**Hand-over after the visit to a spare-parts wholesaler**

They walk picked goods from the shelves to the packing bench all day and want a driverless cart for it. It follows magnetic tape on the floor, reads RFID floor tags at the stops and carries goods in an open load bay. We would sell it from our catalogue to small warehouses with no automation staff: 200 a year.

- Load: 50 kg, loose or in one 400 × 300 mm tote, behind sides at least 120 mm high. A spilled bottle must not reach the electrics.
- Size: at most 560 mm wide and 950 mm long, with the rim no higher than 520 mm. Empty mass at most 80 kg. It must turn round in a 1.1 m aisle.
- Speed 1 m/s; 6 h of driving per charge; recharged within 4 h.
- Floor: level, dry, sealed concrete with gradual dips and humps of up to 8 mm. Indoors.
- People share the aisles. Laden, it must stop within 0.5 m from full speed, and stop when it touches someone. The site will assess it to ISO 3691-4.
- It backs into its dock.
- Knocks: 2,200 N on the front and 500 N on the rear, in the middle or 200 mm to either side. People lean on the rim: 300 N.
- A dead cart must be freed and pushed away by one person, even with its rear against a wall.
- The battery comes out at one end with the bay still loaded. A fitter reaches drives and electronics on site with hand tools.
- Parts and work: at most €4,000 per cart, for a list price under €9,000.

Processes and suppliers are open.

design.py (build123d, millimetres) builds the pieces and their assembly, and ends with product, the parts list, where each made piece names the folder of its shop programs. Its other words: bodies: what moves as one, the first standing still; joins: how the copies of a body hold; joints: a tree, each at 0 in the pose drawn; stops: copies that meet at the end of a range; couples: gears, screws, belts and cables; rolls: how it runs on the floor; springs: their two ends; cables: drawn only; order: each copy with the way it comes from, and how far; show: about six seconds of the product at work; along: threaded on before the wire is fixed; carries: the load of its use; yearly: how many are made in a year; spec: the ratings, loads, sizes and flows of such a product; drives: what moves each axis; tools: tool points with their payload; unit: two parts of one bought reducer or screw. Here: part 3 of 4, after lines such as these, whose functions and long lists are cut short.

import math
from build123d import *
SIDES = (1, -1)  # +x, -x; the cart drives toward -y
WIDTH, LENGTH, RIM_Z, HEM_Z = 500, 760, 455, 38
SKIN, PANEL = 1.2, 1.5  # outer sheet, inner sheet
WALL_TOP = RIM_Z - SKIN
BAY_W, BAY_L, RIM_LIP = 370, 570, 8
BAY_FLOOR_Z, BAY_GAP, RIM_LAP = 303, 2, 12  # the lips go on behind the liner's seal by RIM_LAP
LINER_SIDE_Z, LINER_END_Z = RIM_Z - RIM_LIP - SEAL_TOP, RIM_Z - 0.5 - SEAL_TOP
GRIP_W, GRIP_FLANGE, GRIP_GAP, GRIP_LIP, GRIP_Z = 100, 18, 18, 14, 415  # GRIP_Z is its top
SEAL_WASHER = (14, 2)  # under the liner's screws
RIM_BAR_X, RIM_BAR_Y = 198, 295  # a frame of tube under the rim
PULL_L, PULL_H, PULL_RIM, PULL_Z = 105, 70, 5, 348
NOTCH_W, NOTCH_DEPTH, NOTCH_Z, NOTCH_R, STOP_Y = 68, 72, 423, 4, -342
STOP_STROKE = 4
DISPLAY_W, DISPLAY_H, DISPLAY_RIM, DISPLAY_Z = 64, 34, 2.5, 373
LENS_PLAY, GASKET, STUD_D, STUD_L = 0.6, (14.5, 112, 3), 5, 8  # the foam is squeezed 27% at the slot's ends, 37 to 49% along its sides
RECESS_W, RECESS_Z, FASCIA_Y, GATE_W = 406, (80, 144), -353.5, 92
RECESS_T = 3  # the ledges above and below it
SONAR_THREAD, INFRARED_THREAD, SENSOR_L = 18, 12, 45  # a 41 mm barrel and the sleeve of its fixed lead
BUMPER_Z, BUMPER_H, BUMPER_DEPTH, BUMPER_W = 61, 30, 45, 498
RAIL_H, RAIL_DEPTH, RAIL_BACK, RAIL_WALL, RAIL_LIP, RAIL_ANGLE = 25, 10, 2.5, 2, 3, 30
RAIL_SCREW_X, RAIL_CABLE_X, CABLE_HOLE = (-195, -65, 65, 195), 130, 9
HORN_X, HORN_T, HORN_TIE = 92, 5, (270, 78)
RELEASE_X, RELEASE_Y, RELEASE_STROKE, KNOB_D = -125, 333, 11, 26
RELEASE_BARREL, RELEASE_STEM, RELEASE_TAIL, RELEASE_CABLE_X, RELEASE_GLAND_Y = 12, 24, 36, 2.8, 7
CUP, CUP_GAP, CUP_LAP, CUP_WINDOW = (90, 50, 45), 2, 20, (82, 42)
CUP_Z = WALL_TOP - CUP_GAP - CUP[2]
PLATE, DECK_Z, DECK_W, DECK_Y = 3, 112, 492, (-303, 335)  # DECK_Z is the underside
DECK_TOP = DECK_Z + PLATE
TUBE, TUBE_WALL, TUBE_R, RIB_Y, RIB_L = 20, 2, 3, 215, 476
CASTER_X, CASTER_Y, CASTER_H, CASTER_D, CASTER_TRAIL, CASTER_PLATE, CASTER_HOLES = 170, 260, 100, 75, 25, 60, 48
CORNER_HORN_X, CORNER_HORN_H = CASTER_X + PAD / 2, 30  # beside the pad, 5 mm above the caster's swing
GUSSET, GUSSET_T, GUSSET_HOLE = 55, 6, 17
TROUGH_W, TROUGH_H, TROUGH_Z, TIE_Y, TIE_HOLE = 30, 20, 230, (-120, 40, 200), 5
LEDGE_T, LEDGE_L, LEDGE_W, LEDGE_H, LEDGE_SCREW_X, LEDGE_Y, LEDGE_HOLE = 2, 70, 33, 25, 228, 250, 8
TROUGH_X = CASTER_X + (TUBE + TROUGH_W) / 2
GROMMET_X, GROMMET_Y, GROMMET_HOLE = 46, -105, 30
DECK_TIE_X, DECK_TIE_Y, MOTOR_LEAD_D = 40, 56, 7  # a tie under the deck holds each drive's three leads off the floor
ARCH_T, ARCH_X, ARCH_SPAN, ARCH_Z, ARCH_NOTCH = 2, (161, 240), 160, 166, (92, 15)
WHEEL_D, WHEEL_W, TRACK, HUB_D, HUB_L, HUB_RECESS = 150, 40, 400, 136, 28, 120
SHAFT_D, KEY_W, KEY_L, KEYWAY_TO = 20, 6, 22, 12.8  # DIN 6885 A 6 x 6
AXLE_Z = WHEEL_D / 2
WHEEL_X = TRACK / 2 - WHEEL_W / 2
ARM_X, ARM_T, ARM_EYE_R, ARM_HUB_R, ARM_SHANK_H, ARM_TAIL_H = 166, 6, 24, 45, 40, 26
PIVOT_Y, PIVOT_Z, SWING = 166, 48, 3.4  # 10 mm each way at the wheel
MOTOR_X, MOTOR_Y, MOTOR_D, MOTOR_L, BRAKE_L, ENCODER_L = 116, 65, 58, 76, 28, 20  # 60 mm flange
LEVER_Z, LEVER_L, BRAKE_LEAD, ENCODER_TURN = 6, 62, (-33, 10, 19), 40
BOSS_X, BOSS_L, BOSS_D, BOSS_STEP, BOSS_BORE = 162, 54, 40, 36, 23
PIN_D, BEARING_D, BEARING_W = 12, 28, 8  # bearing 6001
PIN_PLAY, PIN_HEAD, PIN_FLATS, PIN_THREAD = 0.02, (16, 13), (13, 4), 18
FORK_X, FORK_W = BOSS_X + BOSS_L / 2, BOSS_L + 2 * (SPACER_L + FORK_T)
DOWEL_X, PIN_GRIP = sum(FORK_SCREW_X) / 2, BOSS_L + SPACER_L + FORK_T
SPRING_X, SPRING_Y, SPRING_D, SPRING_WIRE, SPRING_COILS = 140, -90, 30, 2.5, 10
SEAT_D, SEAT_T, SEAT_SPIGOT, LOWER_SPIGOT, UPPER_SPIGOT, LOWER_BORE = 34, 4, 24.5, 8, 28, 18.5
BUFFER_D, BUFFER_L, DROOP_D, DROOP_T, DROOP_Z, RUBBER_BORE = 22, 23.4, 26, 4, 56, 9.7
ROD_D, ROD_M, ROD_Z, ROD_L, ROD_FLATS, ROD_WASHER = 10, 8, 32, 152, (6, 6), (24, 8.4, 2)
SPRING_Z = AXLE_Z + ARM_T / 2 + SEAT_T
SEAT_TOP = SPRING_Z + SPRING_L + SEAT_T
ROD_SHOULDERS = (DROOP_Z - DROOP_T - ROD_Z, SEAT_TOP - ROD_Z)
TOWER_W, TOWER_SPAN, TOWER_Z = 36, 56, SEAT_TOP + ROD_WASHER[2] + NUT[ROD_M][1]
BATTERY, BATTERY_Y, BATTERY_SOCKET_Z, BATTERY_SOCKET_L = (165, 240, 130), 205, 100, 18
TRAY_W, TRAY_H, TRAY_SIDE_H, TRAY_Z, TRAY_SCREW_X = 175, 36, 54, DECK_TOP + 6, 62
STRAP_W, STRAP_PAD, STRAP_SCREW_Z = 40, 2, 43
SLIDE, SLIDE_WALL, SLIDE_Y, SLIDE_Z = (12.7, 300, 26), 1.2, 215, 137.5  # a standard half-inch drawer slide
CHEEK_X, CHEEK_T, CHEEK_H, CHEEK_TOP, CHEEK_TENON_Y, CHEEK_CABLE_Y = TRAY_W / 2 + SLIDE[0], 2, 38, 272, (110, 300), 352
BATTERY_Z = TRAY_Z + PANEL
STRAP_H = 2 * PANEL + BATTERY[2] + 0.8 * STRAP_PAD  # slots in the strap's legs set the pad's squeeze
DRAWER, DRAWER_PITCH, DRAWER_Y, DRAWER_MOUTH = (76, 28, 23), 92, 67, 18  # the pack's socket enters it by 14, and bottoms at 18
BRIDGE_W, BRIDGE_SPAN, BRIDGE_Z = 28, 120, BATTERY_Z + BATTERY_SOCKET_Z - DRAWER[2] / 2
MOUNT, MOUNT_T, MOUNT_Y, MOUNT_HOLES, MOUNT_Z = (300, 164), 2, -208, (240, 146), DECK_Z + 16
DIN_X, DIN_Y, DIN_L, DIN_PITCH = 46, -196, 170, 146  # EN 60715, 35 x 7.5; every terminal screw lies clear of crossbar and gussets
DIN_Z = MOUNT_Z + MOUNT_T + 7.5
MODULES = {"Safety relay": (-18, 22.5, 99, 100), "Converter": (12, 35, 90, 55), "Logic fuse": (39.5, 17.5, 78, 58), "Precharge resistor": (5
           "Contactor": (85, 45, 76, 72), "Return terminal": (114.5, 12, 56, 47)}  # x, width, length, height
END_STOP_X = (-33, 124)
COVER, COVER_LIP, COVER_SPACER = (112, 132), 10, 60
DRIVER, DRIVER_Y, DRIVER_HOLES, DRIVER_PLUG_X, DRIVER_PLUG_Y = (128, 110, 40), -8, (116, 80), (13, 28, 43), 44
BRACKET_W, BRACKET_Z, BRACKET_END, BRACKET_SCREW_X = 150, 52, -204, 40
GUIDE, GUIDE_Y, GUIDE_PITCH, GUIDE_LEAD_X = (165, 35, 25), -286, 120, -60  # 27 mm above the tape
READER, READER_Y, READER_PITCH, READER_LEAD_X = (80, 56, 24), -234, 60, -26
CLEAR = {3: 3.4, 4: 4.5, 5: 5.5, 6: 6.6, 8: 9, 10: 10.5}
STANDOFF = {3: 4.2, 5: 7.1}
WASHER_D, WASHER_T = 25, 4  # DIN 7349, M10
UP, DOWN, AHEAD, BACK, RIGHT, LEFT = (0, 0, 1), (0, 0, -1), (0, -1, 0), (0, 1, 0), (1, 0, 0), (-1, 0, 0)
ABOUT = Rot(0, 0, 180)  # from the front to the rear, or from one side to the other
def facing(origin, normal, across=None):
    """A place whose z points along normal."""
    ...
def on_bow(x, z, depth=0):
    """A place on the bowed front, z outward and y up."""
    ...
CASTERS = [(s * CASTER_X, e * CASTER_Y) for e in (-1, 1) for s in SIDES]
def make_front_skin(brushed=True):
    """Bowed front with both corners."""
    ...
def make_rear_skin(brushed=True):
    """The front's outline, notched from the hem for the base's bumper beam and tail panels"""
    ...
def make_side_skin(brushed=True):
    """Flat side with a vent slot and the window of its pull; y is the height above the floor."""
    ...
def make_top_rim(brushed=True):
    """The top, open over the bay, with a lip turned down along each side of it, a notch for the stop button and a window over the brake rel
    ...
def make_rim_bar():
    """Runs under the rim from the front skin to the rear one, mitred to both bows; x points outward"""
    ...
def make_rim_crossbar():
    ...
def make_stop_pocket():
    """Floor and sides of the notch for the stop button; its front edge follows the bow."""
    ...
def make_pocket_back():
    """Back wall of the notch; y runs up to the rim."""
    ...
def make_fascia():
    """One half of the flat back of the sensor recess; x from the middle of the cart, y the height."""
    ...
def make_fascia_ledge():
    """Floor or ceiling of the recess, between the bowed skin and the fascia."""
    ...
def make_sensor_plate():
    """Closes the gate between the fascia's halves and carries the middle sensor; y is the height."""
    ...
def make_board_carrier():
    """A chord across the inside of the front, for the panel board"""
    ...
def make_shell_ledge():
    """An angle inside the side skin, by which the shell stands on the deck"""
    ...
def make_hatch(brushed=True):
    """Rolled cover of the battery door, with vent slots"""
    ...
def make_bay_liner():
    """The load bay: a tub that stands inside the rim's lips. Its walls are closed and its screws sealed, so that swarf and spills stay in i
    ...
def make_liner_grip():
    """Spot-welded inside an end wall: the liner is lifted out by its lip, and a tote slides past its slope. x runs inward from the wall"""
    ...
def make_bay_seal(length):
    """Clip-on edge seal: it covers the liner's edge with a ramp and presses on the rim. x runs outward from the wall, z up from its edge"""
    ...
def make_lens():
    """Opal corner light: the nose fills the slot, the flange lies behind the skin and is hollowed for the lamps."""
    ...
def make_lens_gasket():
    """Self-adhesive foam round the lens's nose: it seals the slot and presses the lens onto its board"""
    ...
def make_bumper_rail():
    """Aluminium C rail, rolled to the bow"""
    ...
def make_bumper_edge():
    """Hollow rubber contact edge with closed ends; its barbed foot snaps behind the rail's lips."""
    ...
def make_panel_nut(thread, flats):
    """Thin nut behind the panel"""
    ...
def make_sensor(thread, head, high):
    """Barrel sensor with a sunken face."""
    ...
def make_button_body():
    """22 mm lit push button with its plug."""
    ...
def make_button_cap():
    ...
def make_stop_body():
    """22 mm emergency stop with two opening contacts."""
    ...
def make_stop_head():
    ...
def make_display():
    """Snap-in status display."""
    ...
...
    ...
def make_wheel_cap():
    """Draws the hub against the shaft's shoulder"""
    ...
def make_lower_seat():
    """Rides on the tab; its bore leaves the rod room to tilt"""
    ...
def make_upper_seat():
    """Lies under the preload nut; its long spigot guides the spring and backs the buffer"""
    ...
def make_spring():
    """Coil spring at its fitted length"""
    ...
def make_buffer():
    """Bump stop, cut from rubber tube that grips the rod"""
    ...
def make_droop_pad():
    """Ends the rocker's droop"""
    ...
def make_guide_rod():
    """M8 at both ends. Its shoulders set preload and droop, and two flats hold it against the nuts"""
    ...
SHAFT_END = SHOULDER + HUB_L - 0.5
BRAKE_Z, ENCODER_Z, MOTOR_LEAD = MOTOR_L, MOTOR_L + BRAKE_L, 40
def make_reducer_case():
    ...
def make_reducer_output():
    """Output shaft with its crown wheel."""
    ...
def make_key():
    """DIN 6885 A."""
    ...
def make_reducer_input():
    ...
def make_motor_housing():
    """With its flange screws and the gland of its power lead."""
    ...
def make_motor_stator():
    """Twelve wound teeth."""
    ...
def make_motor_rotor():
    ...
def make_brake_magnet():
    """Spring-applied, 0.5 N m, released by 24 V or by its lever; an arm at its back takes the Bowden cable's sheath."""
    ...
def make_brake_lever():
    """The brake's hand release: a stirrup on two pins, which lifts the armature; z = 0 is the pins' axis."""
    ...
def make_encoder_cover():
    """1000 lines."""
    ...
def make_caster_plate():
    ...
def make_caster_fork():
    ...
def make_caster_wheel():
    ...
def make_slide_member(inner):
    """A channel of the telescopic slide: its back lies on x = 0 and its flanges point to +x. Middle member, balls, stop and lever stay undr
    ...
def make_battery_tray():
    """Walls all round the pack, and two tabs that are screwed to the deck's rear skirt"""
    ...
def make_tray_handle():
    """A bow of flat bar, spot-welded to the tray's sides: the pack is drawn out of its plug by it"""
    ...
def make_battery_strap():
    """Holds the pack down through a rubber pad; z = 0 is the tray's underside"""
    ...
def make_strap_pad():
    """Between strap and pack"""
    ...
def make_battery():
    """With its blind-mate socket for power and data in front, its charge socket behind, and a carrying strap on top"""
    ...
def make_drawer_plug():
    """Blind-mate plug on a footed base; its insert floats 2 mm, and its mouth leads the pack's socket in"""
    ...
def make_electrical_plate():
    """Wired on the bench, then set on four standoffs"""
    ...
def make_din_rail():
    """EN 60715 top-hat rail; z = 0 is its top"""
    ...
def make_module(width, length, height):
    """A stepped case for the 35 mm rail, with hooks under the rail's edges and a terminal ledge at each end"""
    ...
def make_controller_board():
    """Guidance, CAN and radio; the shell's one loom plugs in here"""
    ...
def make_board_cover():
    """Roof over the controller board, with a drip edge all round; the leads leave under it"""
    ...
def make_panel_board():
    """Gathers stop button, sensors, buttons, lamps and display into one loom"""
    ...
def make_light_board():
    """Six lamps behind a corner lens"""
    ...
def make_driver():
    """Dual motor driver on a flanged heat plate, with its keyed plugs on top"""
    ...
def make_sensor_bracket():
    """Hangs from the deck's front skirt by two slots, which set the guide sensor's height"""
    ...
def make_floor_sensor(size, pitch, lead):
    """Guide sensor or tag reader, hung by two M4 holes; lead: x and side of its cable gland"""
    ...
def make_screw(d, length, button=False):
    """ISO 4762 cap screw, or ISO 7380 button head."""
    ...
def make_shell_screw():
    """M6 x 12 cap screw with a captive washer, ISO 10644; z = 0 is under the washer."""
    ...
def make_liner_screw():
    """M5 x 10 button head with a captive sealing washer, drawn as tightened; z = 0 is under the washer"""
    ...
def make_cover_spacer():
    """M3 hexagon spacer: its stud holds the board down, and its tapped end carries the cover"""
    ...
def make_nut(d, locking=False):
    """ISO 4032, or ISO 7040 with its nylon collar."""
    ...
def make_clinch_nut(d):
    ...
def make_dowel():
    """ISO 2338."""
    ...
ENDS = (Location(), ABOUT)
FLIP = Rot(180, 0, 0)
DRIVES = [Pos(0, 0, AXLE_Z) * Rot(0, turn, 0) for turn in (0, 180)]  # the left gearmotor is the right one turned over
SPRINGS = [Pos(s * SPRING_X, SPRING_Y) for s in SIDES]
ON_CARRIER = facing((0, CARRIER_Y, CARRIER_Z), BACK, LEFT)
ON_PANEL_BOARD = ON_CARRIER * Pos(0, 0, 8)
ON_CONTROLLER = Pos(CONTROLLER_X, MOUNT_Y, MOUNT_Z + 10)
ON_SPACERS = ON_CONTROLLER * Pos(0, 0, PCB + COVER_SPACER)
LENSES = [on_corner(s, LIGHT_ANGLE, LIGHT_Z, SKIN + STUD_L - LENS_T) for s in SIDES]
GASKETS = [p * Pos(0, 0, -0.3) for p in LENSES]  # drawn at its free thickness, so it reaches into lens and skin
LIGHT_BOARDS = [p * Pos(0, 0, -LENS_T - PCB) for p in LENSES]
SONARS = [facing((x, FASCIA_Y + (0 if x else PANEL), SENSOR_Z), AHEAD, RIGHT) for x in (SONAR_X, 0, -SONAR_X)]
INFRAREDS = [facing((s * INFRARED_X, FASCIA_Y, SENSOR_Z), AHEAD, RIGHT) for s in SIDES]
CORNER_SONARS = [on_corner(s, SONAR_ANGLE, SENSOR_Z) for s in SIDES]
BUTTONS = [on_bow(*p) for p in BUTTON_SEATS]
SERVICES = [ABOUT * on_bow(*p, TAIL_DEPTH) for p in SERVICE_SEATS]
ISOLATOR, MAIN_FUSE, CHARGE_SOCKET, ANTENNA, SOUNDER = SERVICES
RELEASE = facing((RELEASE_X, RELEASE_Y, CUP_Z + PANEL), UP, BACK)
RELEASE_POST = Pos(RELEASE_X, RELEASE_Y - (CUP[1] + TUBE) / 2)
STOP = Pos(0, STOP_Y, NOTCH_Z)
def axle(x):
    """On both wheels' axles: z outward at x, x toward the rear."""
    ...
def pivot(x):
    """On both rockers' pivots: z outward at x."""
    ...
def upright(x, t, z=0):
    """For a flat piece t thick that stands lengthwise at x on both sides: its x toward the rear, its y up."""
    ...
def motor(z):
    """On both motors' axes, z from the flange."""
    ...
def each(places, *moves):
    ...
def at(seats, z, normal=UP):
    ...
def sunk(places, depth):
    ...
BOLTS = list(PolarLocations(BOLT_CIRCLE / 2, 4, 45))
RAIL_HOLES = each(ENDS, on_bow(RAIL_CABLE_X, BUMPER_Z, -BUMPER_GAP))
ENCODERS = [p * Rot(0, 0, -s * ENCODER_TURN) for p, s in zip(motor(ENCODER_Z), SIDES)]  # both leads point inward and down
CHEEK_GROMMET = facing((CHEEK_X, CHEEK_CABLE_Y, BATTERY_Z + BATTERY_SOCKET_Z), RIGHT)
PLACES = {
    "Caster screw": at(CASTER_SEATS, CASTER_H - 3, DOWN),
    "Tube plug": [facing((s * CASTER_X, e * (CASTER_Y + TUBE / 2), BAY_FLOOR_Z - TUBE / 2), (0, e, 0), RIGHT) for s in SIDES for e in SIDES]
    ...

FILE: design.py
if __name__ == "__main__":
    side_skin, fascia, fascia_ledge, shell_ledge, lens, light_board, rail, edge, pull = (make_side_skin(), make_fascia(), make_fascia_ledge(), make_shell_ledge(), make_lens(), make_light_board(),
                                                                                         make_bumper_rail(), make_bumper_edge(), make_pull())
    post, long_bar, crossbar, rib, pad, gusset, trough, tower = make_post(), make_long_bar(), make_crossbar(), make_rib(), make_caster_pad(), make_gusset(), make_trough(), make_spring_tower()
    button, cap, end_stop = make_button_body(), make_button_cap(), make_module(6, 44, 30)

    def copies(shape, places):
        return [place * shape for place in places]

    def module(name):
        return Pos(MODULES[name][0], DIN_Y, DIN_Z) * make_module(*MODULES[name][1:])

    assembly = Compound(children=[
        Pos(0, 0, DECK_Z) * make_deck(),  # Deck-1
        *copies(pad, at(CASTERS, CASTER_H)),  # Caster pad
        *copies(rib, [facing((0, e * RIB_Y, DECK_Z - TUBE / 2), RIGHT, BACK) for e in (-1, 1)]),  # Rib
        facing((0, 0, DECK_Z - TUBE / 2), BACK, RIGHT) * make_spine(),  # Spine-1
        *copies(post, at(CASTERS, (DECK_TOP + BAY_FLOOR_Z - TUBE) / 2)),  # Post
        *copies(long_bar, [facing((s * CASTER_X, 0, BAY_FLOOR_Z - TUBE / 2), BACK, RIGHT) for s in SIDES]),  # Long bar
        *copies(crossbar, [facing((0, k * CASTER_Y, BAY_FLOOR_Z - TUBE / 2), RIGHT, BACK) for k in (-1, 0, 1)]),  # Crossbar
        *copies(gusset, [Pos(x - math.copysign(TUBE / 2, x), y - math.copysign(TUBE / 2, y), BAY_FLOOR_Z - GUSSET_T) * Rot(0, 0, turn) for (x, y), turn in zip(CASTERS, (90, 0, 180, 270))]),  # Gusset
        *copies(trough, [Pos(s * TROUGH_X, 0, TROUGH_Z) for s in SIDES]),  # Trough
        *copies(tower, each(SPRINGS, Pos(0, 0, DECK_TOP))),  # Spring tower
        Pos(0, DRAWER_Y, DECK_TOP) * make_plug_bridge(),  # Plug bridge-1
        *copies(make_wheel_arch(), each(ENDS, Pos(ARCH_X[0], 0, ARCH_Z - ARCH_T))),  # Wheel arch
        *copies(make_bumper_horn(), each(ENDS[::-1], *upright(HORN_X, HORN_T))),  # Bumper horn
        *copies(make_corner_horn(), each(ENDS[::-1], *upright(CORNER_HORN_X, HORN_T))),  # Corner horn
        *copies(make_bumper_beam(), each(ENDS, Pos(0, 0, BUMPER_Z))),  # Bumper beam
        *copies(make_battery_cheek(), upright(CHEEK_X, CHEEK_T)),  # Battery cheek
        ABOUT * make_power_panel(),  # Power panel-1
        ABOUT * make_signal_panel(),  # Signal panel-1
        RELEASE_POST * Pos(0, 0, (DECK_TOP + CUP_Z + CUP_LAP) / 2) * make_release_post(),  # Release post-1
        Pos(RELEASE_X, RELEASE_Y, CUP_Z) * make_release_cup(),  # Release cup-1
        *copies(make_cable_tie(24, PANEL), PLACES["Cable tie"]),  # Cable tie
        *copies(make_cable_tie(7, HORN_T), PLACES["Horn tie"]),  # Horn tie
        *copies(make_cable_tie(19, PLATE, MOTOR_LEAD_D), PLACES["Deck tie"]),  # Deck tie
        *copies(make_tube_plug(), PLACES["Tube plug"]),  # Tube plug
        *copies(make_caster_plate(), [Pos(x, y) for x, y in CASTERS]),  # Caster plate
        *copies(make_caster_fork(), [Pos(x, y) for x, y in CASTERS]),  # Caster fork
        *copies(make_caster_wheel(), [facing((x, y + CASTER_TRAIL, CASTER_D / 2), RIGHT) for x, y in CASTERS]),  # Caster wheel
        *copies(make_pivot_bracket(), [Pos(s * FORK_X, PIVOT_Y, DECK_Z) * end for s, end in zip(SIDES, ENDS)]),  # Pivot bracket
        *copies(make_rocker_arm(), upright(ARM_X, ARM_T, AXLE_Z)),  # Rocker arm
        *copies(make_pivot_boss(), pivot(BOSS_X)),  # Pivot boss
        *copies(make_spring_tab(), each(DRIVES, Pos(SPRING_X, SPRING_Y))),  # Spring tab
        *copies(make_ring(BEARING_D, 17.7, BEARING_W), each(pivot(BOSS_X), Pos(), Pos(0, 0, BOSS_L - BEARING_W))),  # Pivot outer ring
        *copies(make_ring(17.1, PIN_D, BEARING_W), each(pivot(BOSS_X), Pos(), Pos(0, 0, BOSS_L - BEARING_W))),  # Pivot inner ring
        *copies(make_pivot_sleeve(), pivot(BOSS_X + BEARING_W)),  # Pivot sleeve
        *copies(make_pivot_spacer(), pivot(BOSS_X + BOSS_L)),  # Pivot spacer
        *copies(make_pivot_pin(), pivot(BOSS_X)),  # Pivot pin
        *copies(make_ring(WASHER_D, CLEAR[10], WASHER_T), pivot(FORK_X + FORK_W / 2)),  # Pivot washer
        *copies(make_nut(10, True), pivot(FORK_X + FORK_W / 2 + WASHER_T)),  # Pivot nut
        *copies(make_reducer_case(), axle(ARM_X)),  # Reducer case
        *copies(make_reducer_output(), axle(ARM_X)),  # Reducer output
        *copies(make_reducer_input(), motor(0)),  # Reducer input
        *copies(make_ring(47, 25.1, 12), axle(ARM_X - 14)),  # Output bearing
        *copies(make_ring(42, 20.1, 12), axle(ARM_X - 86)),  # Tail bearing
        *copies(make_ring(35, 25, 6), axle(ARM_X - 1)),  # Oil seal
        *copies(make_motor_housing(), motor(0)),  # Motor housing
        *copies(make_motor_stator(), motor(15)),  # Motor stator
        *copies(make_motor_rotor(), motor(0)),  # Motor rotor
        *copies(make_ring(32, 15.1, 9), motor(0)),  # Motor front bearing
        *copies(make_ring(22, 8.1, 7), motor(MOTOR_L - 9)),  # Motor rear bearing
        *copies(make_brake_magnet(), motor(BRAKE_Z)),  # Brake magnet
        *copies(make_ring(42, 8, 6.6), motor(BRAKE_Z + 0.2)),  # Brake disc
        *copies(make_brake_lever(), motor(BRAKE_Z + LEVER_Z)),  # Brake lever
        *copies(make_encoder_cover(), ENCODERS),  # Encoder cover
        *copies(make_ring(30, 8, 2), motor(ENCODER_Z + 8)),  # Encoder disc
        *copies(make_key(), each(axle(WHEEL_X + HUB_L / 2), facing((SHAFT_D / 2 - 3.5, 0, 0), RIGHT, UP))),  # Key
        *copies(make_wheel_hub(), axle(WHEEL_X)),  # Wheel hub
        *copies(make_tread(), axle(WHEEL_X)),  # Tread
        *copies(make_wheel_cap(), axle(WHEEL_X + HUB_L)),  # Wheel cap
        *copies(make_guide_rod(), each(SPRINGS, Pos(0, 0, ROD_Z))),  # Guide rod
        *copies(make_lower_seat(), each(SPRINGS, Pos(0, 0, SPRING_Z - SEAT_T))),  # Lower seat
        *copies(make_spring(), each(SPRINGS, Pos(0, 0, SPRING_Z))),  # Spring
        *copies(make_upper_seat(), each(SPRINGS, Pos(0, 0, SEAT_TOP) * FLIP)),  # Upper seat
        *copies(make_buffer(), each(SPRINGS, Pos(0, 0, SEAT_TOP - SEAT_T - UPPER_SPIGOT) * FLIP)),  # Buffer
        *copies(make_ring(*ROD_WASHER), each(SPRINGS, Pos(0, 0, SEAT_TOP))),  # Seat washer
        *copies(make_nut(ROD_M), each(SPRINGS, Pos(0, 0, SEAT_TOP + ROD_WASHER[2]))),  # Preload nut
        *copies(make_nut(ROD_M, True), each(SPRINGS, Pos(0, 0, TOWER_Z + PLATE))),  # Tower nut
        *copies(make_droop_pad(), each(SPRINGS, Pos(0, 0, DROOP_Z) * FLIP)),  # Droop pad
        *copies(make_ring(*ROD_WASHER), each(SPRINGS, Pos(0, 0, DROOP_Z - DROOP_T) * FLIP)),  # Droop washer
        *copies(make_nut(ROD_M, True), each(SPRINGS, Pos(0, 0, DROOP_Z - DROOP_T - ROD_WASHER[2]) * FLIP)),  # Droop nut
        RELEASE * make_release_body(),  # Release body-1
        RELEASE * make_release_knob(),  # Release knob-1
        Pos(0, 0, BRACKET_Z) * make_sensor_bracket(),  # Sensor bracket-1
        Pos(0, GUIDE_Y, BRACKET_Z) * make_floor_sensor(GUIDE, GUIDE_PITCH, (GUIDE_LEAD_X, 1)),  # Guide sensor-1
        Pos(0, READER_Y, BRACKET_Z) * make_floor_sensor(READER, READER_PITCH, (READER_LEAD_X, 1)),  # Tag reader-1
        *copies(make_grommet(GROMMET_HOLE, PLATE, 24), at([(s * GROMMET_X, GROMMET_Y) for s in SIDES], DECK_Z)),  # Deck grommet
        Pos(0, DRIVER_Y, DECK_TOP) * make_driver(),  # Motor driver-1
        Pos(0, MOUNT_Y, MOUNT_Z) * make_electrical_plate(),  # Electrical plate-1
        ON_CONTROLLER * make_controller_board(),  # Controller board-1
        ON_SPACERS * make_board_cover(),  # Board cover-1
        Pos(DIN_X, DIN_Y, DIN_Z) * make_din_rail(),  # DIN rail-1
        module("Safety relay"),  # Safety relay-1
        module("Converter"),  # Converter-1
        module("Logic fuse"),  # Logic fuse-1
        module("Contactor"),  # Contactor-1
        module("Precharge resistor"),  # Precharge resistor-1
        module("Return terminal"),  # Return terminal-1
        *copies(end_stop, [Pos(x, DIN_Y, DIN_Z) for x in END_STOP_X]),  # End stop

        *copies(make_slide_member(False), [Pos(s * CHEEK_X, SLIDE_Y, SLIDE_Z) * Rot(0, turn, 0) for s, turn in zip(SIDES, (180, 0))]),  # Outer slide
        *copies(make_slide_member(True), [Pos(s * TRAY_W / 2, SLIDE_Y, SLIDE_Z) * Rot(0, turn, 0) for s, turn in zip(SIDES, (0, 180))]),  # Inner slide
        CHEEK_GROMMET * make_grommet(CABLE_HOLE, CHEEK_T, 5),  # Cheek grommet-1
        Pos(0, DRAWER_Y, BRIDGE_Z) * make_drawer_plug(),  # Drawer plug-1
        Pos(0, BATTERY_Y, TRAY_Z) * make_battery_tray(),  # Battery tray-1
        Pos(0, BATTERY_Y, TRAY_Z + STRAP_SCREW_Z) * make_tray_handle(),  # Tray handle-1
        Pos(0, BATTERY_Y, BATTERY_Z) * make_battery(),  # Battery-1
        Pos(0, BATTERY_Y, TRAY_Z + STRAP_H - PANEL - STRAP_PAD) * make_strap_pad(),  # Strap pad-1
        Pos(0, BATTERY_Y, TRAY_Z) * make_battery_strap(),  # Battery strap-1
        Pos() * make_front_skin(),  # Front skin-1
        ABOUT * make_rear_skin(),  # Rear skin-1
        *copies(side_skin, each(ENDS, facing((WIDTH / 2 - SKIN, 0, 0), RIGHT, BACK))),  # Side skin
        Pos(0, 0, WALL_TOP) * make_top_rim(),  # Top rim-1
        *copies(make_rim_bar(), each(ENDS, facing((RIM_BAR_X, 0, WALL_TOP - TUBE / 2), BACK, RIGHT))),  # Rim bar
        *copies(make_rim_crossbar(), each(ENDS, facing((0, -RIM_BAR_Y, WALL_TOP - TUBE / 2), RIGHT, BACK))),  # Rim crossbar
        Pos(0, 0, NOTCH_Z - SKIN) * make_stop_pocket(),  # Stop pocket-1
        facing((0, NOTCH_DEPTH - LENGTH / 2, WALL_TOP), BACK, LEFT) * make_pocket_back(),  # Pocket back-1
        *copies(fascia, [facing((0, FASCIA_Y + PANEL, 0), AHEAD, RIGHT), facing((0, FASCIA_Y, 0), BACK, LEFT)]),  # Fascia
        *copies(fascia_ledge, [Pos(0, FASCIA_Y, RECESS_Z[0] - RECESS_T), Pos(0, FASCIA_Y, RECESS_Z[1])]),  # Fascia ledge
        facing((0, FASCIA_Y + 2 * PANEL, 0), AHEAD, RIGHT) * make_sensor_plate(),  # Sensor plate-1
        ON_CARRIER * make_board_carrier(),  # Board carrier-1
        ON_PANEL_BOARD * make_panel_board(),  # Panel board-1
        *copies(shell_ledge, each(ENDS, *[Pos(WIDTH / 2 - SKIN, e * LEDGE_Y, DECK_TOP) for e in SIDES])),  # Shell ledge
        ABOUT * make_hatch(),  # Hatch-1
        Pos(0, 0, BAY_FLOOR_Z) * make_bay_liner(),  # Bay liner-1
        *copies(make_liner_grip(), each(ENDS, facing((0, BAY_GAP + PANEL - BAY_L / 2, GRIP_Z), UP, BACK))),  # Liner grip
        *copies(make_bay_seal(BAY_L - 2 * (BAY_GAP + PANEL + 1)), each(ENDS, Pos(BAY_W / 2 - BAY_GAP, 0, LINER_SIDE_Z))),  # Side seal
        *copies(make_bay_seal(BAY_W), each(ENDS, Pos(0, BAY_GAP - BAY_L / 2, LINER_END_Z) * Rot(0, 0, -90))),  # End seal
        *copies(pull, each(ENDS, facing((WIDTH / 2, 0, PULL_Z), RIGHT, BACK))),  # Pull
        *copies(lens, LENSES),  # Lens
        *copies(make_lens_gasket(), GASKETS),  # Lens gasket
        *copies(light_board, LIGHT_BOARDS),  # Light board
        *copies(rail, each(ENDS, Pos(0, 0, BUMPER_Z))),  # Bumper rail
        *copies(edge, each(ENDS, Pos(0, 0, BUMPER_Z))),  # Bumper edge
        *copies(make_grommet(CABLE_HOLE, TUBE + RAIL_BACK, 5), each(sunk(RAIL_HOLES, -RAIL_BACK), FLIP)),  # Bumper grommet
        *copies(make_sensor(SONAR_THREAD, 24, 3), SONARS),  # Sonar
        *copies(make_sensor(SONAR_THREAD, 24, 6), CORNER_SONARS),  # Corner sonar
        *copies(make_sensor(INFRARED_THREAD, 18, 2.5), INFRAREDS),  # Infrared sensor
        *copies(button, BUTTONS[:2]),  # Blue button
        *copies(cap, BUTTONS[:2]),  # Blue cap
        BUTTONS[2] * button,  # Red button-1
        BUTTONS[2] * cap,  # Red cap-1
        on_bow(0, DISPLAY_Z) * make_display(),  # Display-1
        STOP * make_stop_body(),  # Stop body-1
        STOP * make_stop_head(),  # Stop head-1
        ISOLATOR * make_isolator(),  # Isolator-1
        MAIN_FUSE * make_service_part(28, 12, 48),  # Main fuse-1
        CHARGE_SOCKET * make_service_part(30, 8, 26),  # Charge socket-1
        ANTENNA * make_service_part(46, 14, 18),  # Antenna-1
        SOUNDER * make_service_part(29, 10, 34),  # Sounder-1
        *copies(make_screw(6, 16), PLACES["Caster screw"]),  # Caster screw
        *copies(make_clinch_nut(6), PLACES["Bracket nut"]),  # Bracket nut
        *copies(make_screw(6, 16), PLACES["Bracket screw"]),  # Bracket screw
        *copies(make_dowel(), PLACES["Dowel"]),  # Dowel
        *copies(make_screw(6, 16), PLACES["Reducer screw"]),  # Reducer screw
        *copies(make_screw(6, 16), PLACES["Wheel screw"]),  # Wheel screw
        *copies(make_clinch_nut(5), PLACES["Skirt nut"]),  # Skirt nut
        *copies(make_screw(5, 10), PLACES["Hanger screw"]),  # Hanger screw
        *copies(make_screw(4, 12), PLACES["Floor sensor screw"]),  # Floor sensor screw
        *copies(make_clinch_nut(4), PLACES["Deck nut"]),  # Deck nut
        *copies(make_clinch_nut(4), PLACES["Bridge nut"]),  # Bridge nut
        *copies(make_screw(4, 12), PLACES["Plug screw"]),  # Plug screw
        *copies(make_clinch_nut(4), PLACES["Cheek nut"]),  # Cheek nut
        *copies(make_screw(4, 5, True), PLACES["Cheek screw"]),  # Cheek screw
        *copies(make_clinch_nut(4), PLACES["Slide nut"]),  # Slide nut
        *copies(make_screw(4, 5, True), PLACES["Slide screw"]),  # Slide screw
        *copies(make_screw(4, 12), PLACES["Driver screw"]),  # Driver screw
        *copies(make_ring(STANDOFF[5], 5, MOUNT_Z - DECK_Z), PLACES["Plate standoff"]),  # Plate standoff
        *copies(make_screw(5, 10), PLACES["Plate screw"]),  # Plate screw
        *copies(make_clinch_nut(4), PLACES["DIN nut"]),  # DIN nut
        *copies(make_screw(4, 5, True), PLACES["DIN screw"]),  # DIN screw
        *copies(make_ring(STANDOFF[3], 3, 10), PLACES["Controller standoff"]),  # Controller standoff
        *copies(make_cover_spacer(), PLACES["Cover spacer"]),  # Cover spacer
        *copies(make_screw(3, 6), PLACES["Controller screw"]),  # Controller screw
        *copies(make_ring(STANDOFF[3], 3, 8), PLACES["Panel standoff"]),  # Panel standoff
        *copies(make_screw(3, 6), PLACES["Panel board screw"]),  # Panel board screw
        *copies(make_clinch_nut(4), PLACES["Strap nut"]),  # Strap nut
        *copies(make_screw(4, 5, True), PLACES["Strap screw"]),  # Strap screw
        *copies(make_screw(5, 8, True), PLACES["Tray screw"]),  # Tray screw
        *copies(make_clinch_nut(6), PLACES["Ledge nut"]),  # Ledge nut
        *copies(make_shell_screw(), PLACES["Shell screw"]),  # Shell screw
        *copies(make_liner_screw(), PLACES["Liner screw"]),  # Liner screw
        *copies(make_clinch_nut(5), PLACES["Gate nut"]),  # Gate nut
        *copies(make_screw(5, 8, True), PLACES["Gate screw"]),  # Gate screw
        *copies(make_nut(5, True), PLACES["Rail nut"]),  # Rail nut
        *copies(make_screw(5, 30, True), PLACES["Rail screw"]),  # Rail screw
        *copies(make_clinch_nut(4), PLACES["Hatch nut"]),  # Hatch nut
        *copies(make_screw(4, 5, True), PLACES["Hatch screw"]),  # Hatch screw
        *copies(make_weld_stud(), PLACES["Light stud"]),  # Light stud
        *copies(make_screw(3, 6), PLACES["Light screw"]),  # Light screw
        *copies(make_panel_nut(22, 26), PLACES["Panel nut"]),  # Panel nut
        *copies(make_panel_nut(SONAR_THREAD, 21), PLACES["Sonar nut"]),  # Sonar nut
        *copies(make_panel_nut(INFRARED_THREAD, 16), PLACES["Infrared nut"]),  # Infrared nut
    ])


# ---------------------------------------------------------------- pieces

YELLOW, GREY, BLACK, ZINC = "#e6c300 paint", "#4a4e54 paint", "#2a2626 paint", "zinc steel"
DC01, S235, FREE, ALU_SHEET, ACETAL = "steel DC01", "mild steel S235", "free-cutting steel 11SMnPb30", "aluminium 5052-H32", "acetal (POM)"
MADE = [
    (DC01, YELLOW, "Front skin", "Rear skin", "Side skin", "Top rim", "Stop pocket", "Pocket back", "Fascia", "Fascia ledge", "Sensor plate", "Board carrier", "Shell ledge", "Hatch"),
    (DC01, BLACK, "Bay liner", "Liner grip"),
    (DC01, GREY, "Trough", "Wheel arch", "Battery cheek", "Power panel", "Signal panel", "Release cup"),
    (DC01, ZINC, "Battery tray", "Tray handle", "Battery strap"),
    (S235, GREY, "Deck", "Caster pad", "Rib", "Spine", "Post", "Long bar", "Crossbar", "Gusset", "Spring tower", "Plug bridge", "Bumper beam", "Bumper horn", "Corner horn", "Release post"),
    (S235, YELLOW, "Rim bar", "Rim crossbar"),
    (S235, ZINC, "Pivot bracket", "Rocker arm", "Pivot boss", "Spring tab", "Wheel cap"),
    ("steel C45", ZINC, "Pivot pin", "Guide rod"),
    (FREE, ZINC, "Pivot sleeve", "Pivot spacer"),
    ("spring steel", "blackened steel", "Spring"),
    ("aluminium 6061-T6", "aluminium", "Wheel hub"),
    ("aluminium 6063-T6", "black paint", "Bumper rail"),
    (ALU_SHEET, "aluminium", "Sensor bracket", "Electrical plate", "Board cover"),
    (ACETAL, "white plastic", "Lower seat", "Upper seat"),
    ("acrylic", "#cfc8ff plastic", "Lens"),
    ("TPU", "#b5482a rubber", "Tread"),
    ("rubber NR", "black rubber", "Buffer", "Droop pad", "Strap pad"),
    ("foam", "black rubber", "Lens gasket"),
    ("FR4", "green plastic", "Controller board", "Panel board", "Light board"),
]
STANDARD = {  # the M6 screws carry a locking patch to DIN 267-27, which these names can't say
    "ISO4762 M6x16": ["Caster screw", "Bracket screw", "Reducer screw", "Wheel screw"], "ISO4762 M5x10": ["Hanger screw", "Plate screw"],
    "ISO4762 M4x12": ["Driver screw", "Plug screw", "Floor sensor screw"], "ISO4762 M3x6": ["Panel board screw", "Light screw", "Controller screw"],
    "ISO7380 M4x5": ["Strap screw", "Slide screw", "DIN screw", "Hatch screw", "Cheek screw"], "ISO7380 M5x8": ["Gate screw", "Tray screw"], "ISO7380 M5x30": ["Rail screw"],
    "CLINCH M4": ["Deck nut", "Bridge nut", "DIN nut", "Strap nut", "Hatch nut", "Cheek nut", "Slide nut"], "CLINCH M5": ["Skirt nut", "Gate nut"], "CLINCH M6": ["Bracket nut", "Ledge nut"],
    "STANDOFF M5x16": ["Plate standoff"], "STANDOFF M3x10": ["Controller standoff"], "STANDOFF M3x8": ["Panel standoff"],
    "ISO7040 M10": ["Pivot nut"], "ISO7040 M8": ["Tower nut", "Droop nut"], "ISO7040 M5": ["Rail nut"], "ISO4032 M8": ["Preload nut"],
    "ISO2338 5x8": ["Dowel"], "BEARING 6001": ["Pivot outer ring", "Pivot inner ring"],
}
GEARMOTOR = "gearmotor: brushless motor 24 V 150 W 3000 rpm, right-angle gearbox 20:1, spring brake 24 V 0.5 N m with hand release, encoder 1000 lines"
CASTER = "swivel plate caster 75 mm, polyurethane, ball bearings, 75 kg"
BUTTON, STOP_BUTTON = "22 mm push button with %s lamp, 24 V 0.3 W", "22 mm emergency stop switch, 2 NC, 24 V 3 A, twist to release"
BRAKE_RELEASE = "twist-lock pull knob for two Bowden cables, 22 mm, with two opening contacts 24 V 1 A"
DRAWER_SLIDE = "telescopic ball slide 300 mm, full extension, 30 kg, with end stop and disconnect lever: %s"
SONAR, EDGE_SEAL = "ultrasonic sensor M18 x 41%s, two switching outputs, multiplex line, fixed lead, 24 V 0.5 W", "clip-on edge seal for 1.5 mm sheet, steel carrier"


def thread(male, d, pitch, z0, z1, x=0, y=0):
    return {"male": male, "d": d, "pitch": pitch, "from": [x, y, z0], "to": [x, y, z1]}


def bought(name, material, finish, grams, *threads):
    return {"bought": name, "material": material, "finish": finish, "grams": grams, **({"threads": list(threads)} if threads else {})}


PIECES = {name: {"folder": name.lower().replace(" ", "_"), "material": material, "finish": finish} for material, finish, *names in MADE for name in names}
PIECES |= {name: {"bought": size} for size, names in STANDARD.items() for name in names}
PIECES["Gate screw"]["finish"] = "blackened steel"
PIECES["Pivot pin"]["threads"] = [thread(True, 10, 1.5, PIN_GRIP + WASHER_T, PIN_GRIP + PIN_THREAD)]
PIECES["Guide rod"]["threads"] = [thread(True, ROD_M, 1.25, 0, ROD_SHOULDERS[0] - ROD_WASHER[2]), thread(True, ROD_M, 1.25, ROD_SHOULDERS[1] + ROD_WASHER[2], ROD_L)]
PIECES |= {
    "Caster plate": bought(CASTER, "steel", ZINC, 170),
    "Caster fork": bought(CASTER, "steel", ZINC, 230),
    "Caster wheel": bought(CASTER, "polyurethane", "#b5482a plastic", 150),
    "Reducer case": bought(GEARMOTOR, "aluminium", "aluminium", 950, *[thread(False, 6, 1, 0, -13, *tuple(p.position)[:2]) for p in BOLTS]),
    "Reducer output": bought(GEARMOTOR, "steel", "steel", 720, thread(False, 6, 1, SHAFT_END, SHAFT_END - 16)),
    "Reducer input": bought(GEARMOTOR, "steel", "steel", 130),
    "Output bearing": bought(GEARMOTOR, "steel", "steel", 80),
    "Tail bearing": bought(GEARMOTOR, "steel", "steel", 70),
    "Oil seal": bought(GEARMOTOR, "rubber NBR", "black rubber", 6),
    "Motor housing": bought(GEARMOTOR, "aluminium", "black paint", 260),
    "Motor stator": bought(GEARMOTOR, "steel", "copper", 500),
    "Motor rotor": bought(GEARMOTOR, "steel", "steel", 300),
    "Motor front bearing": bought(GEARMOTOR, "steel", "steel", 30),
    "Motor rear bearing": bought(GEARMOTOR, "steel", "steel", 12),
    "Brake magnet": bought(GEARMOTOR, "steel", ZINC, 350),
    "Brake disc": bought(GEARMOTOR, "steel", "blackened steel", 40),
    "Brake lever": bought(GEARMOTOR, "steel", ZINC, 20),
    "Encoder cover": bought(GEARMOTOR, "ABS", "black plastic", 35),
    "Encoder disc": bought(GEARMOTOR, "steel", "steel", 5),
    "Key": bought("parallel key DIN 6885 A 6 x 6 x 22", "steel", "steel", 6),
    "Pivot washer": bought("heavy washer DIN 7349 10.5 x 25 x 4", "steel", ZINC, 13),
    "Seat washer": bought("large washer ISO 7093 8.4 x 24 x 2", "steel", ZINC, 6),
    "Droop washer": bought("large washer ISO 7093 8.4 x 24 x 2", "steel", ZINC, 6),
    "Shell screw": bought("socket cap screw M6 x 12 with captive washer, ISO 10644", "steel", ZINC, 7, thread(True, 6, 1, 0, -10.4)),
    "Liner screw": bought("sealing screw, button head M5 x 10, with captive EPDM-faced washer 14 mm", "stainless steel 304", "blackened steel", 4, thread(True, 5, 0.8, 0, SEAL_WASHER[1] - 10)),
    "Cover spacer": bought("hexagon spacer M3 x 60, male and female, 5.5 across flats", "brass", "nickel", 12, thread(True, 3, 0.5, 0, -8), thread(False, 3, 0.5, COVER_SPACER, COVER_SPACER - 10)),
    "Release body": bought(BRAKE_RELEASE, "PA6", "black plastic", 45, thread(True, 22, 1, 0, 7 - RELEASE_TAIL)),
    "Release knob": bought(BRAKE_RELEASE, "steel", "black plastic", 30),
    "Outer slide": bought(DRAWER_SLIDE % "cabinet member", "steel", ZINC, 170),
    "Inner slide": bought(DRAWER_SLIDE % "drawer member", "steel", ZINC, 80),
    "Side seal": bought(EDGE_SEAL, "rubber EPDM", "#2a2626 rubber", 35),
    "End seal": bought(EDGE_SEAL, "rubber EPDM", "#2a2626 rubber", 23),
    "Cheek grommet": bought("grommet for a 9 mm hole", "rubber EPDM", "black rubber", 1),
    "Guide sensor": bought("magnetic tape guide sensor, CAN, 24 V 1.5 W", "aluminium", "black paint", 220, *[thread(False, 4, 0.7, 0, -10, s * GUIDE_PITCH / 2) for s in SIDES]),
    "Tag reader": bought("RFID floor tag reader, CAN, 24 V 1.5 W", "ABS", "#2f7fd0 plastic", 130, *[thread(False, 4, 0.7, 0, -10, s * READER_PITCH / 2) for s in SIDES]),
    "Deck grommet": bought("grommet for a 30 mm hole", "rubber EPDM", "black rubber", 4),
    "Bumper grommet": bought("long-sleeved grommet for a 9 mm hole", "rubber EPDM", "black rubber", 2),
    "Motor driver": bought("dual brushless motor driver 24 V, 2 x 20 A peak, CAN, with two-channel safe torque off, safely limited speed with a two-channel input, brake switches and overvoltage clamp", "aluminium", "#23272e paint", 600),
    "DIN rail": bought("DIN rail EN 60715 35 x 7.5", "steel", ZINC, 60),
    "Safety relay": bought("safety relay 24 V 2 W, two channels, 3 NO and 1 NC, monitored manual reset, with inputs for two 8k2 contact edges", "PA6", "#f0c000 plastic", 190),
    "Converter": bought("DC-DC converter 18-36 V to 24 V 30 W, DIN rail", "PC", "#3a4a66 plastic", 120),
    "Logic fuse": bought("fuse holder with fuse 10 x 38, 4 A", "PA6", "light grey plastic", 60),
    "Main fuse": bought("panel fuse holder, 22 mm, with fuse 10 x 38, 30 A", "PA6", "black plastic", 45, thread(True, 22, 1, 0, -41)),
    "Precharge resistor": bought("resistor module 100 ohm 10 W for the 35 mm rail", "PA6", "light grey plastic", 35),
    "Contactor": bought("DC contactor 40 A with mirror contact, coil 24 V 3 W", "PA6", "dark grey plastic", 330),
    "Return terminal": bought("terminal block 16 mm2, 76 A", "PA6", "#2a5fb0 plastic", 30),
    "End stop": bought("DIN rail end clamp", "PA6", "grey plastic", 8),
    "Battery": bought("LiFePO4 battery pack 24 V 30 Ah with BMS protection, thermistor and fused charge port", "ABS", "#24488f plastic", 6600),
    "Drawer plug": bought("floating blind-mate battery plug, 2 x 50 A and 4 signal contacts", "PBT", "black plastic", 70),
    "Cable tie": bought("push-mount cable tie for a 5 mm hole", "PA6", "black plastic", 1),
    "Horn tie": bought("push-mount cable tie for a 5 mm hole in 5 mm plate", "PA6", "black plastic", 1),
    "Deck tie": bought("push-mount cable tie for a 5 mm hole in 3 mm plate", "PA6", "black plastic", 1),
    "Pull": bought("snap-in pocket pull 105 x 70", "ABS", "#77706a plastic", 35),
    "Bumper edge": bought("safety contact edge 30 x 45, 8k2, with end caps", "rubber EPDM", "#17191c rubber", 380),
    "Sonar": bought(SONAR % ", beam 30 degrees", "PBT", "#16161a plastic", 25, thread(True, SONAR_THREAD, 1, 0, 5 - SENSOR_L)),
    "Corner sonar": bought(SONAR % ", wide beam 80 x 40 degrees", "PBT", "#16161a plastic", 27, thread(True, SONAR_THREAD, 1, 0, 5 - SENSOR_L)),
    "Infrared sensor": bought("infrared proximity sensor M12 x 41, range 0.5 m, fixed lead, 24 V 0.4 W", "PBT", "#1c1018 plastic", 14, thread(True, INFRARED_THREAD, 1, 0, 5 - SENSOR_L)),
    "Blue button": bought(BUTTON % "blue", "stainless steel 304", "stainless steel", 32, thread(True, 22, 1, 0, -25)),
    "Blue cap": bought(BUTTON % "blue", "PC", "#2f9be8 plastic", 2),
    "Red button": bought(BUTTON % "red", "stainless steel 304", "stainless steel", 32, thread(True, 22, 1, 0, -25)),
    "Red cap": bought(BUTTON % "red", "PC", "#f03050 plastic", 2),
    "Display": bought("snap-in OLED display 64 x 34, I2C, 5 V 0.2 W", "ABS", "#0e0e12 plastic", 25),
    "Stop body": bought(STOP_BUTTON, "PA6", "#e8b000 plastic", 35, thread(True, 22, 1, 0, -35)),
    "Stop head": bought(STOP_BUTTON, "PA6", "#b01820 plastic", 14),
    "Isolator": bought("battery isolator switch 48 V 50 A, 22 mm", "PA6", "#b01820 plastic", 70, thread(True, 22, 1, 0, -35)),
    "Charge socket": bought("charge socket 2 pole 15 A with cap, 22 mm, with two pilot contacts 24 V 1 A that the plug opens", "PA6", "black plastic", 25, thread(True, 22, 1, 0, -19)),
    "Antenna": bought("Wi-Fi puck antenna, 22 mm", "ASA", "black plastic", 40, thread(True, 22, 1, 0, -11)),
    "Sounder": bought("panel sounder 24 V 0.5 W, 22 mm", "PA6", "black plastic", 22, thread(True, 22, 1, 0, -27)),
    "Light stud": bought("tapped weld stud ISO 13918 IT M3 x 8", S235, "steel", 1, thread(False, 3, 0.5, -STUD_L, 6 - STUD_L)),
    "Tube plug": bought("ribbed plug for square tube 20 x 20 x 2", "LDPE", "black plastic", 2),
    "Panel nut": bought("panel nut M22 x 1", "brass", "nickel", 6, thread(False, 22, 1, 0, -4)),
    "Sonar nut": bought("panel nut M18 x 1", "PA6", "black plastic", 1, thread(False, SONAR_THREAD, 1, 0, -4)),
    "Infrared nut": bought("panel nut M12 x 1", "PA6", "black plastic", 1, thread(False, INFRARED_THREAD, 1, 0, -4)),
}


# ---------------------------------------------------------------- bodies, joints and joins

def named(piece, *numbers):
    """Copies of a piece by number; with no numbers, all of a fastener's."""
    return [f"{piece}-{n}" for n in numbers or range(1, len(PLACES[piece]) + 1)]


def joined(kind, copies, *others):
    """Joins each copy to one other, or share by share to several."""
    return [[copy, others[k * len(others) // len(copies)], kind] for k, copy in enumerate(copies)]


HANDS = ((1, 1, "right"), (2, -1, "left"))  # as seen from ahead
FIXED_PARTS = ["Reducer case", "Output bearing", "Tail bearing", "Oil seal", "Motor housing", "Motor stator", "Motor front bearing", "Motor rear bearing", "Brake magnet", "Encoder cover"]
ROTOR_PARTS = ["Motor rotor", "Reducer input", "Brake disc", "Encoder disc"]
BODIES, JOINTS, JOINS = {"frame": ["Deck-1"], "stop head": ["Stop head-1"], "release knob": ["Release knob-1"]}, [], []
LEVER_SWING = round(math.degrees(RELEASE_STROKE / LEVER_L), 1)
for n, s, hand in HANDS:
    BODIES[f"{hand} rocker"] = ([f"{p}-{n}" for p in ["Rocker arm", "Pivot boss", "Spring tab", "Lower seat", *FIXED_PARTS]]
                                + named("Pivot outer ring", 2 * n - 1, 2 * n) + named("Reducer screw", *range(4 * n - 3, 4 * n + 1)))
    BODIES[f"{hand} wheel"] = [f"{p}-{n}" for p in ("Reducer output", "Key", "Wheel hub", "Tread", "Wheel cap", "Wheel screw")]
    BODIES[f"{hand} rotor"] = [f"{p}-{n}" for p in ROTOR_PARTS]
    BODIES[f"{hand} brake lever"] = [f"Brake lever-{n}"]
    JOINTS += [{"name": f"{hand} rocker", "type": "hinge", "on": "frame", "moves": f"{hand} rocker", "at": [s * FORK_X, PIVOT_Y, PIVOT_Z], "axis": LEFT, "range": [-SWING, SWING]},
               {"name": f"{hand} wheel", "type": "hinge", "on": f"{hand} rocker", "moves": f"{hand} wheel", "at": [s * TRACK / 2, 0, AXLE_Z], "axis": RIGHT},
               {"name": f"{hand} rotor", "type": "hinge", "on": f"{hand} rocker", "moves": f"{hand} rotor", "at": [s * MOTOR_X, MOTOR_Y, AXLE_Z], "axis": BACK},
               {"name": f"{hand} brake lever", "type": "hinge", "on": f"{hand} rocker", "moves": f"{hand} brake lever", "at": [s * MOTOR_X, MOTOR_Y + BRAKE_Z + LEVER_Z, AXLE_Z], "axis": (0, 0, -s), "range": [0, LEVER_SWING]}]
    JOINS += [[f"Pivot boss-{n}", f"Rocker arm-{n}", "weld"], [f"Spring tab-{n}", f"Rocker arm-{n}", "weld"], [f"Tread-{n}", f"Wheel hub-{n}", "overmould"],
              [f"Buffer-{n}", f"Guide rod-{n}", "press"], [f"Droop pad-{n}", f"Guide rod-{n}", "press"], [f"Pivot spacer-{n}", f"Pivot bracket-{n}", "press"],
              [f"Side seal-{n}", "Bay liner-1", "clamp"], [f"End seal-{n}", "Bay liner-1", "clamp"],
              [f"Lower seat-{n}", f"Spring tab-{n}", "rests"],  # its spigot lies in the tab's hole, and the spring holds it down
              [f"Bumper edge-{n}", f"Bumper rail-{n}", "snap"], [f"Pull-{n}", f"Side skin-{n}", "snap"], [f"Deck grommet-{n}", "Deck-1", "snap"], [f"Bumper grommet-{n}", f"Bumper rail-{n}", "snap"],
              [f"End stop-{n}", "DIN rail-1", "snap"], [f"Lens gasket-{n}", f"Lens-{n}", "glue"]]
for n, (x, y) in enumerate(CASTERS, 1):
    BODIES[f"caster fork {n}"], BODIES[f"caster wheel {n}"] = [f"Caster fork-{n}"], [f"Caster wheel-{n}"]
    JOINTS += [{"name": f"swivel {n}", "type": "hinge", "on": "frame", "moves": f"caster fork {n}", "at": [x, y, CASTER_H - 12], "axis": UP},
               {"name": f"caster wheel {n}", "type": "hinge", "on": f"caster fork {n}", "moves": f"caster wheel {n}", "at": [x, y + CASTER_TRAIL, CASTER_D / 2], "axis": RIGHT}]
    JOINS += [[f"Post-{n}", f"Long bar-{2 - n % 2}", "weld"], [f"Post-{n}", f"Trough-{2 - n % 2}", "weld"], [f"Caster pad-{n}", f"Rib-{1 if y < 0 else 2}", "weld"],
              [f"Gusset-{n}", f"Long bar-{2 - n % 2}", "weld"], [f"Gusset-{n}", f"Crossbar-{1 if y < 0 else 3}", "weld"]]
JOINTS.append({"name": "stop", "type": "slide", "on": "frame", "moves": "stop head", "at": [0, STOP_Y, NOTCH_Z], "axis": DOWN, "range": [0, STOP_STROKE], "holds_by": ["Stop head-1", "Stop body-1"]})
JOINTS.append({"name": "release", "type": "slide", "on": "frame", "moves": "release knob", "at": [RELEASE_X, RELEASE_Y, CUP_Z], "axis": UP, "range": [0, RELEASE_STROKE], "holds_by": ["Release knob-1", "Release body-1"]})

WALLS = ["Front skin-1", "Rear skin-1", "Side skin-1", "Side skin-2"]
TAILS = ["Power panel-1", "Signal panel-1"]
JOINS += [  # MIG on the base, TIG on the shell, spot welds at the tray's handle and the liner's grips, capacitor discharge at the light studs
    *joined("weld", named("Caster pad", 1, 2, 3, 4) + named("Post", 1, 2, 3, 4) + named("Rib", 1, 2) + named("Spring tower", 1, 2) + ["Spine-1", "Plug bridge-1"], "Deck-1"),
    *joined("weld", named("Wheel arch", 1, 2) + named("Bumper horn", 1, 2, 3, 4) + named("Battery cheek", 1, 2), "Deck-1"),
    *joined("weld", named("Corner horn", 1, 2, 3, 4) + ["Release post-1"], "Deck-1"),
    *[join for horn in ("Bumper horn", "Corner horn") for ends in (named("Rib", 1, 2), named("Bumper beam", 1, 2)) for join in joined("weld", named(horn, 1, 2, 3, 4), *ends)],
    *joined("weld", named("Corner horn", 1, 2, 3, 4), *named("Caster pad", 2, 1, 3, 4)),
    *joined("weld", TAILS, *named("Battery cheek", 1, 2)), *joined("weld", TAILS, "Bumper beam-2"),
    *joined("weld", named("Rib", 1, 2), "Spine-1"),
    *[join for bar in named("Long bar", 1, 2) for join in joined("weld", named("Crossbar", 1, 2, 3), bar)],
    *[join for side in WALLS[2:] for join in joined("weld", WALLS[:2], side)],
    *joined("weld", WALLS + ["Stop pocket-1", "Pocket back-1"] + named("Rim bar", 1, 2) + named("Rim crossbar", 1, 2), "Top rim-1"),
    *[join for bar in named("Rim bar", 1, 2) for join in joined("weld", WALLS[:2] + named("Rim crossbar", 1, 2), bar)],
    *joined("weld", ["Stop pocket-1", "Board carrier-1"] + named("Fascia ledge", 1, 2) + named("Light stud"), "Front skin-1"),
    *[join for ledge in named("Fascia ledge", 1, 2) for join in joined("weld", named("Fascia", 1, 2), ledge)],
    ["Pocket back-1", "Stop pocket-1", "weld"], ["Tray handle-1", "Battery tray-1", "weld"], ["Release cup-1", "Release post-1", "weld"],
    *joined("weld", named("Liner grip", 1, 2), "Bay liner-1"),
    *joined("weld", named("Shell ledge", 1, 2, 3, 4), *WALLS[2:]),
    *joined("press", named("Bracket nut") + named("Deck nut") + named("Skirt nut") + named("Plate standoff"), "Deck-1"),
    *joined("press", named("DIN nut") + named("Controller standoff"), "Electrical plate-1"),
    *joined("press", named("Bridge nut"), "Plug bridge-1"),
    *joined("snap", named("Cable tie"), *named("Trough", 1, 2)), ["Horn tie-1", "Bumper horn-2", "snap"], *joined("snap", named("Deck tie"), "Deck-1"),
    *joined("press", named("Tube plug", 1, 2, 3, 4), *named("Long bar", 1, 2)), ["Tube plug-5", "Release post-1", "press"],
    *joined("press", named("Panel standoff"), "Board carrier-1"),
    *joined("press", named("Strap nut") + named("Slide nut"), "Battery tray-1"),
    *joined("press", named("Cheek nut"), *named("Battery cheek", 1, 2)),
    *joined("press", named("Ledge nut"), *named("Shell ledge", 1, 2, 3, 4)),
    *joined("press", named("Gate nut"), "Sensor plate-1"),
    *joined("press", named("Hatch nut"), *TAILS[::-1]),
    *joined("press", named("Dowel"), *named("Pivot bracket", 1, 2)),
    *joined("press", named("Pivot outer ring", 1, 2, 3, 4), *named("Pivot boss", 1, 2)),
    *joined("snap", [f"{name}-1" for name in MODULES], "DIN rail-1"),
    ["Display-1", "Front skin-1", "snap"], ["Cheek grommet-1", "Battery cheek-1", "snap"], ["Strap pad-1", "Battery strap-1", "glue"],
]


# ---------------------------------------------------------------- order of assembly

def put(copies, way=None, travel=60):
    return {"put": copies if isinstance(copies, list) else [copies], **({"from": list(way), "travel": travel} if way else {})}


def fit(copies, places, travel=25):
    """Steps that bring copies in against the z of their places (along it, if travel is negative); those that come the same way go together."""
    ways = {}
    for copy, place in zip(copies, places):
        ways.setdefault(tuple(round(v, 5) + 0 for v in Plane(place).z_dir * math.copysign(1, travel)), []).append(copy)
    return [put(some, way, abs(travel)) for way, some in ways.items()]


def fasten(piece, first=1, last=None, travel=25):
    return fit(named(piece)[first - 1:last], PLACES[piece][first - 1:last], travel)


def group(name, *steps):
    return {"group": name, "steps": list(steps)}


def drive_module(n, s):
    """Built on the bench with its spring captive on the rod, so that it goes under the deck with no spring to fight; the wheel goes on in the cart."""
    out, inward = (s, 0, 0), (-s, 0, 0)
    inner, outer = ([f"Pivot outer ring-{k}", f"Pivot inner ring-{k}"] for k in (2 * n - 1, 2 * n))
    return [
        group(f"wheel {n}", put(f"Wheel hub-{n}"), {"put": [f"Tread-{n}"], "in_place": "poured"}),  # moulded round the hub
        group(f"fork {n}", put(f"Pivot bracket-{n}"), *fasten("Dowel", 2 * n - 1, 2 * n), put(f"Pivot spacer-{n}", inward, 20)),
        group(f"gearmotor {n}", put([f"{p}-{n}" for p in FIXED_PARTS + ROTOR_PARTS + ["Reducer output", "Brake lever"]]), put(f"Key-{n}", BACK, 20)),
        group(f"rod {n}", put(f"Guide rod-{n}"), put(f"Droop pad-{n}", DOWN, 40), put(f"Droop washer-{n}", DOWN, 40), put(f"Droop nut-{n}", DOWN, 40)),
        group(f"drive {n}", put(f"Rocker arm-{n}"), put(f"Pivot boss-{n}", out), put(f"Spring tab-{n}", inward), put(inner, inward), put(f"Pivot sleeve-{n}", out), put(outer, out),
              put(f"@fork {n}", UP, 110), put(f"Pivot pin-{n}", inward, 100), put(f"Pivot washer-{n}", out), put(f"Pivot nut-{n}", out),
              put(f"@gearmotor {n}", inward), *fasten("Reducer screw", 4 * n - 3, 4 * n),
              put(f"Lower seat-{n}", UP, 30), put(f"Spring-{n}", UP, 30), put(f"@rod {n}", DOWN, 130), put(f"Buffer-{n}", UP, 90), put(f"Upper seat-{n}", UP, 70),
              put(f"Seat washer-{n}", UP, 30), put(f"Preload nut-{n}", UP, 30)),
        put(f"@drive {n}", DOWN, 160), *fasten("Bracket screw", 4 * n - 3, 4 * n, 110), put(f"Tower nut-{n}", UP, 25),
        put(f"@wheel {n}", out), put(f"Wheel cap-{n}", out), *fasten("Wheel screw", n, n)]


# Base, rockers, tray, liner and shell are coated after their last weld
ORDER = [
    group("bridge", put("Plug bridge-1"), *fasten("Bridge nut", travel=110)),
    *[group(f"cheek {n}", put(f"Battery cheek-{n}"), *fasten("Cheek nut", 2 * n - 1, 2 * n)) for n in (1, 2)],
    group("tail 1", put(TAILS[0]), *fasten("Hatch nut", 3, 4)), group("tail 2", put(TAILS[1]), *fasten("Hatch nut", 1, 2)),
    put("Deck-1"), *fasten("Bracket nut"), *fasten("Deck nut"), *fasten("Skirt nut", travel=10), *fasten("Plate standoff", travel=-25),
    put(named("Caster pad", 1, 2, 3, 4), DOWN), put(named("Rib", 1, 2), DOWN), put("Spine-1", DOWN), put(named("Bumper horn", 1, 2, 3, 4), DOWN), put(named("Corner horn", 1, 2, 3, 4), DOWN),
    put("Bumper beam-1", AHEAD), put("Bumper beam-2", BACK), put("Release post-1", UP), put("Release cup-1", BACK),
    put(named("Spring tower", 1, 2), UP), put(named("Wheel arch", 1, 2), UP), put("@bridge", UP), put("@cheek 1", UP), put("@cheek 2", UP), put("@tail 1", BACK), put("@tail 2", BACK), put(named("Post", 1, 2, 3, 4), UP),
    put("Trough-1", RIGHT), put("Trough-2", LEFT), put(named("Long bar", 1, 2), UP), put(named("Crossbar", 1, 2, 3), UP), put(named("Gusset", 1, 2, 3, 4), UP), *fasten("Tube plug"), *fasten("Cable tie"), *fasten("Horn tie"),
    *[put([f"Caster {part}-{n}" for part in ("plate", "fork", "wheel")], DOWN) for n in (1, 2, 3, 4)], *fasten("Caster screw", travel=110),
    put(named("Deck grommet", 1, 2), UP, 20), put("Cheek grommet-1", RIGHT, 15), *fasten("Deck tie"),
    *[step for n, s, _ in HANDS for step in drive_module(n, s)],
    put(["Release body-1", "Release knob-1"], UP, 90), *fasten("Panel nut", 10, 10, -45),
    *fit(["Isolator-1", "Main fuse-1", "Charge socket-1", "Antenna-1", "Sounder-1"], SERVICES, 60), *fasten("Panel nut", 5, 9, -55),
    group("floor sensors", put("Sensor bracket-1"), put(["Guide sensor-1", "Tag reader-1"], DOWN), *fasten("Floor sensor screw")), put("@floor sensors", DOWN, 90), *fasten("Hanger screw"),
    put("Bumper rail-1", AHEAD), put("Bumper rail-2", BACK), *fasten("Rail screw", travel=40), *fasten("Rail nut", travel=10),
    *fit(named("Bumper grommet", 1, 2), RAIL_HOLES, -30), put("Bumper edge-1", AHEAD), put("Bumper edge-2", BACK),
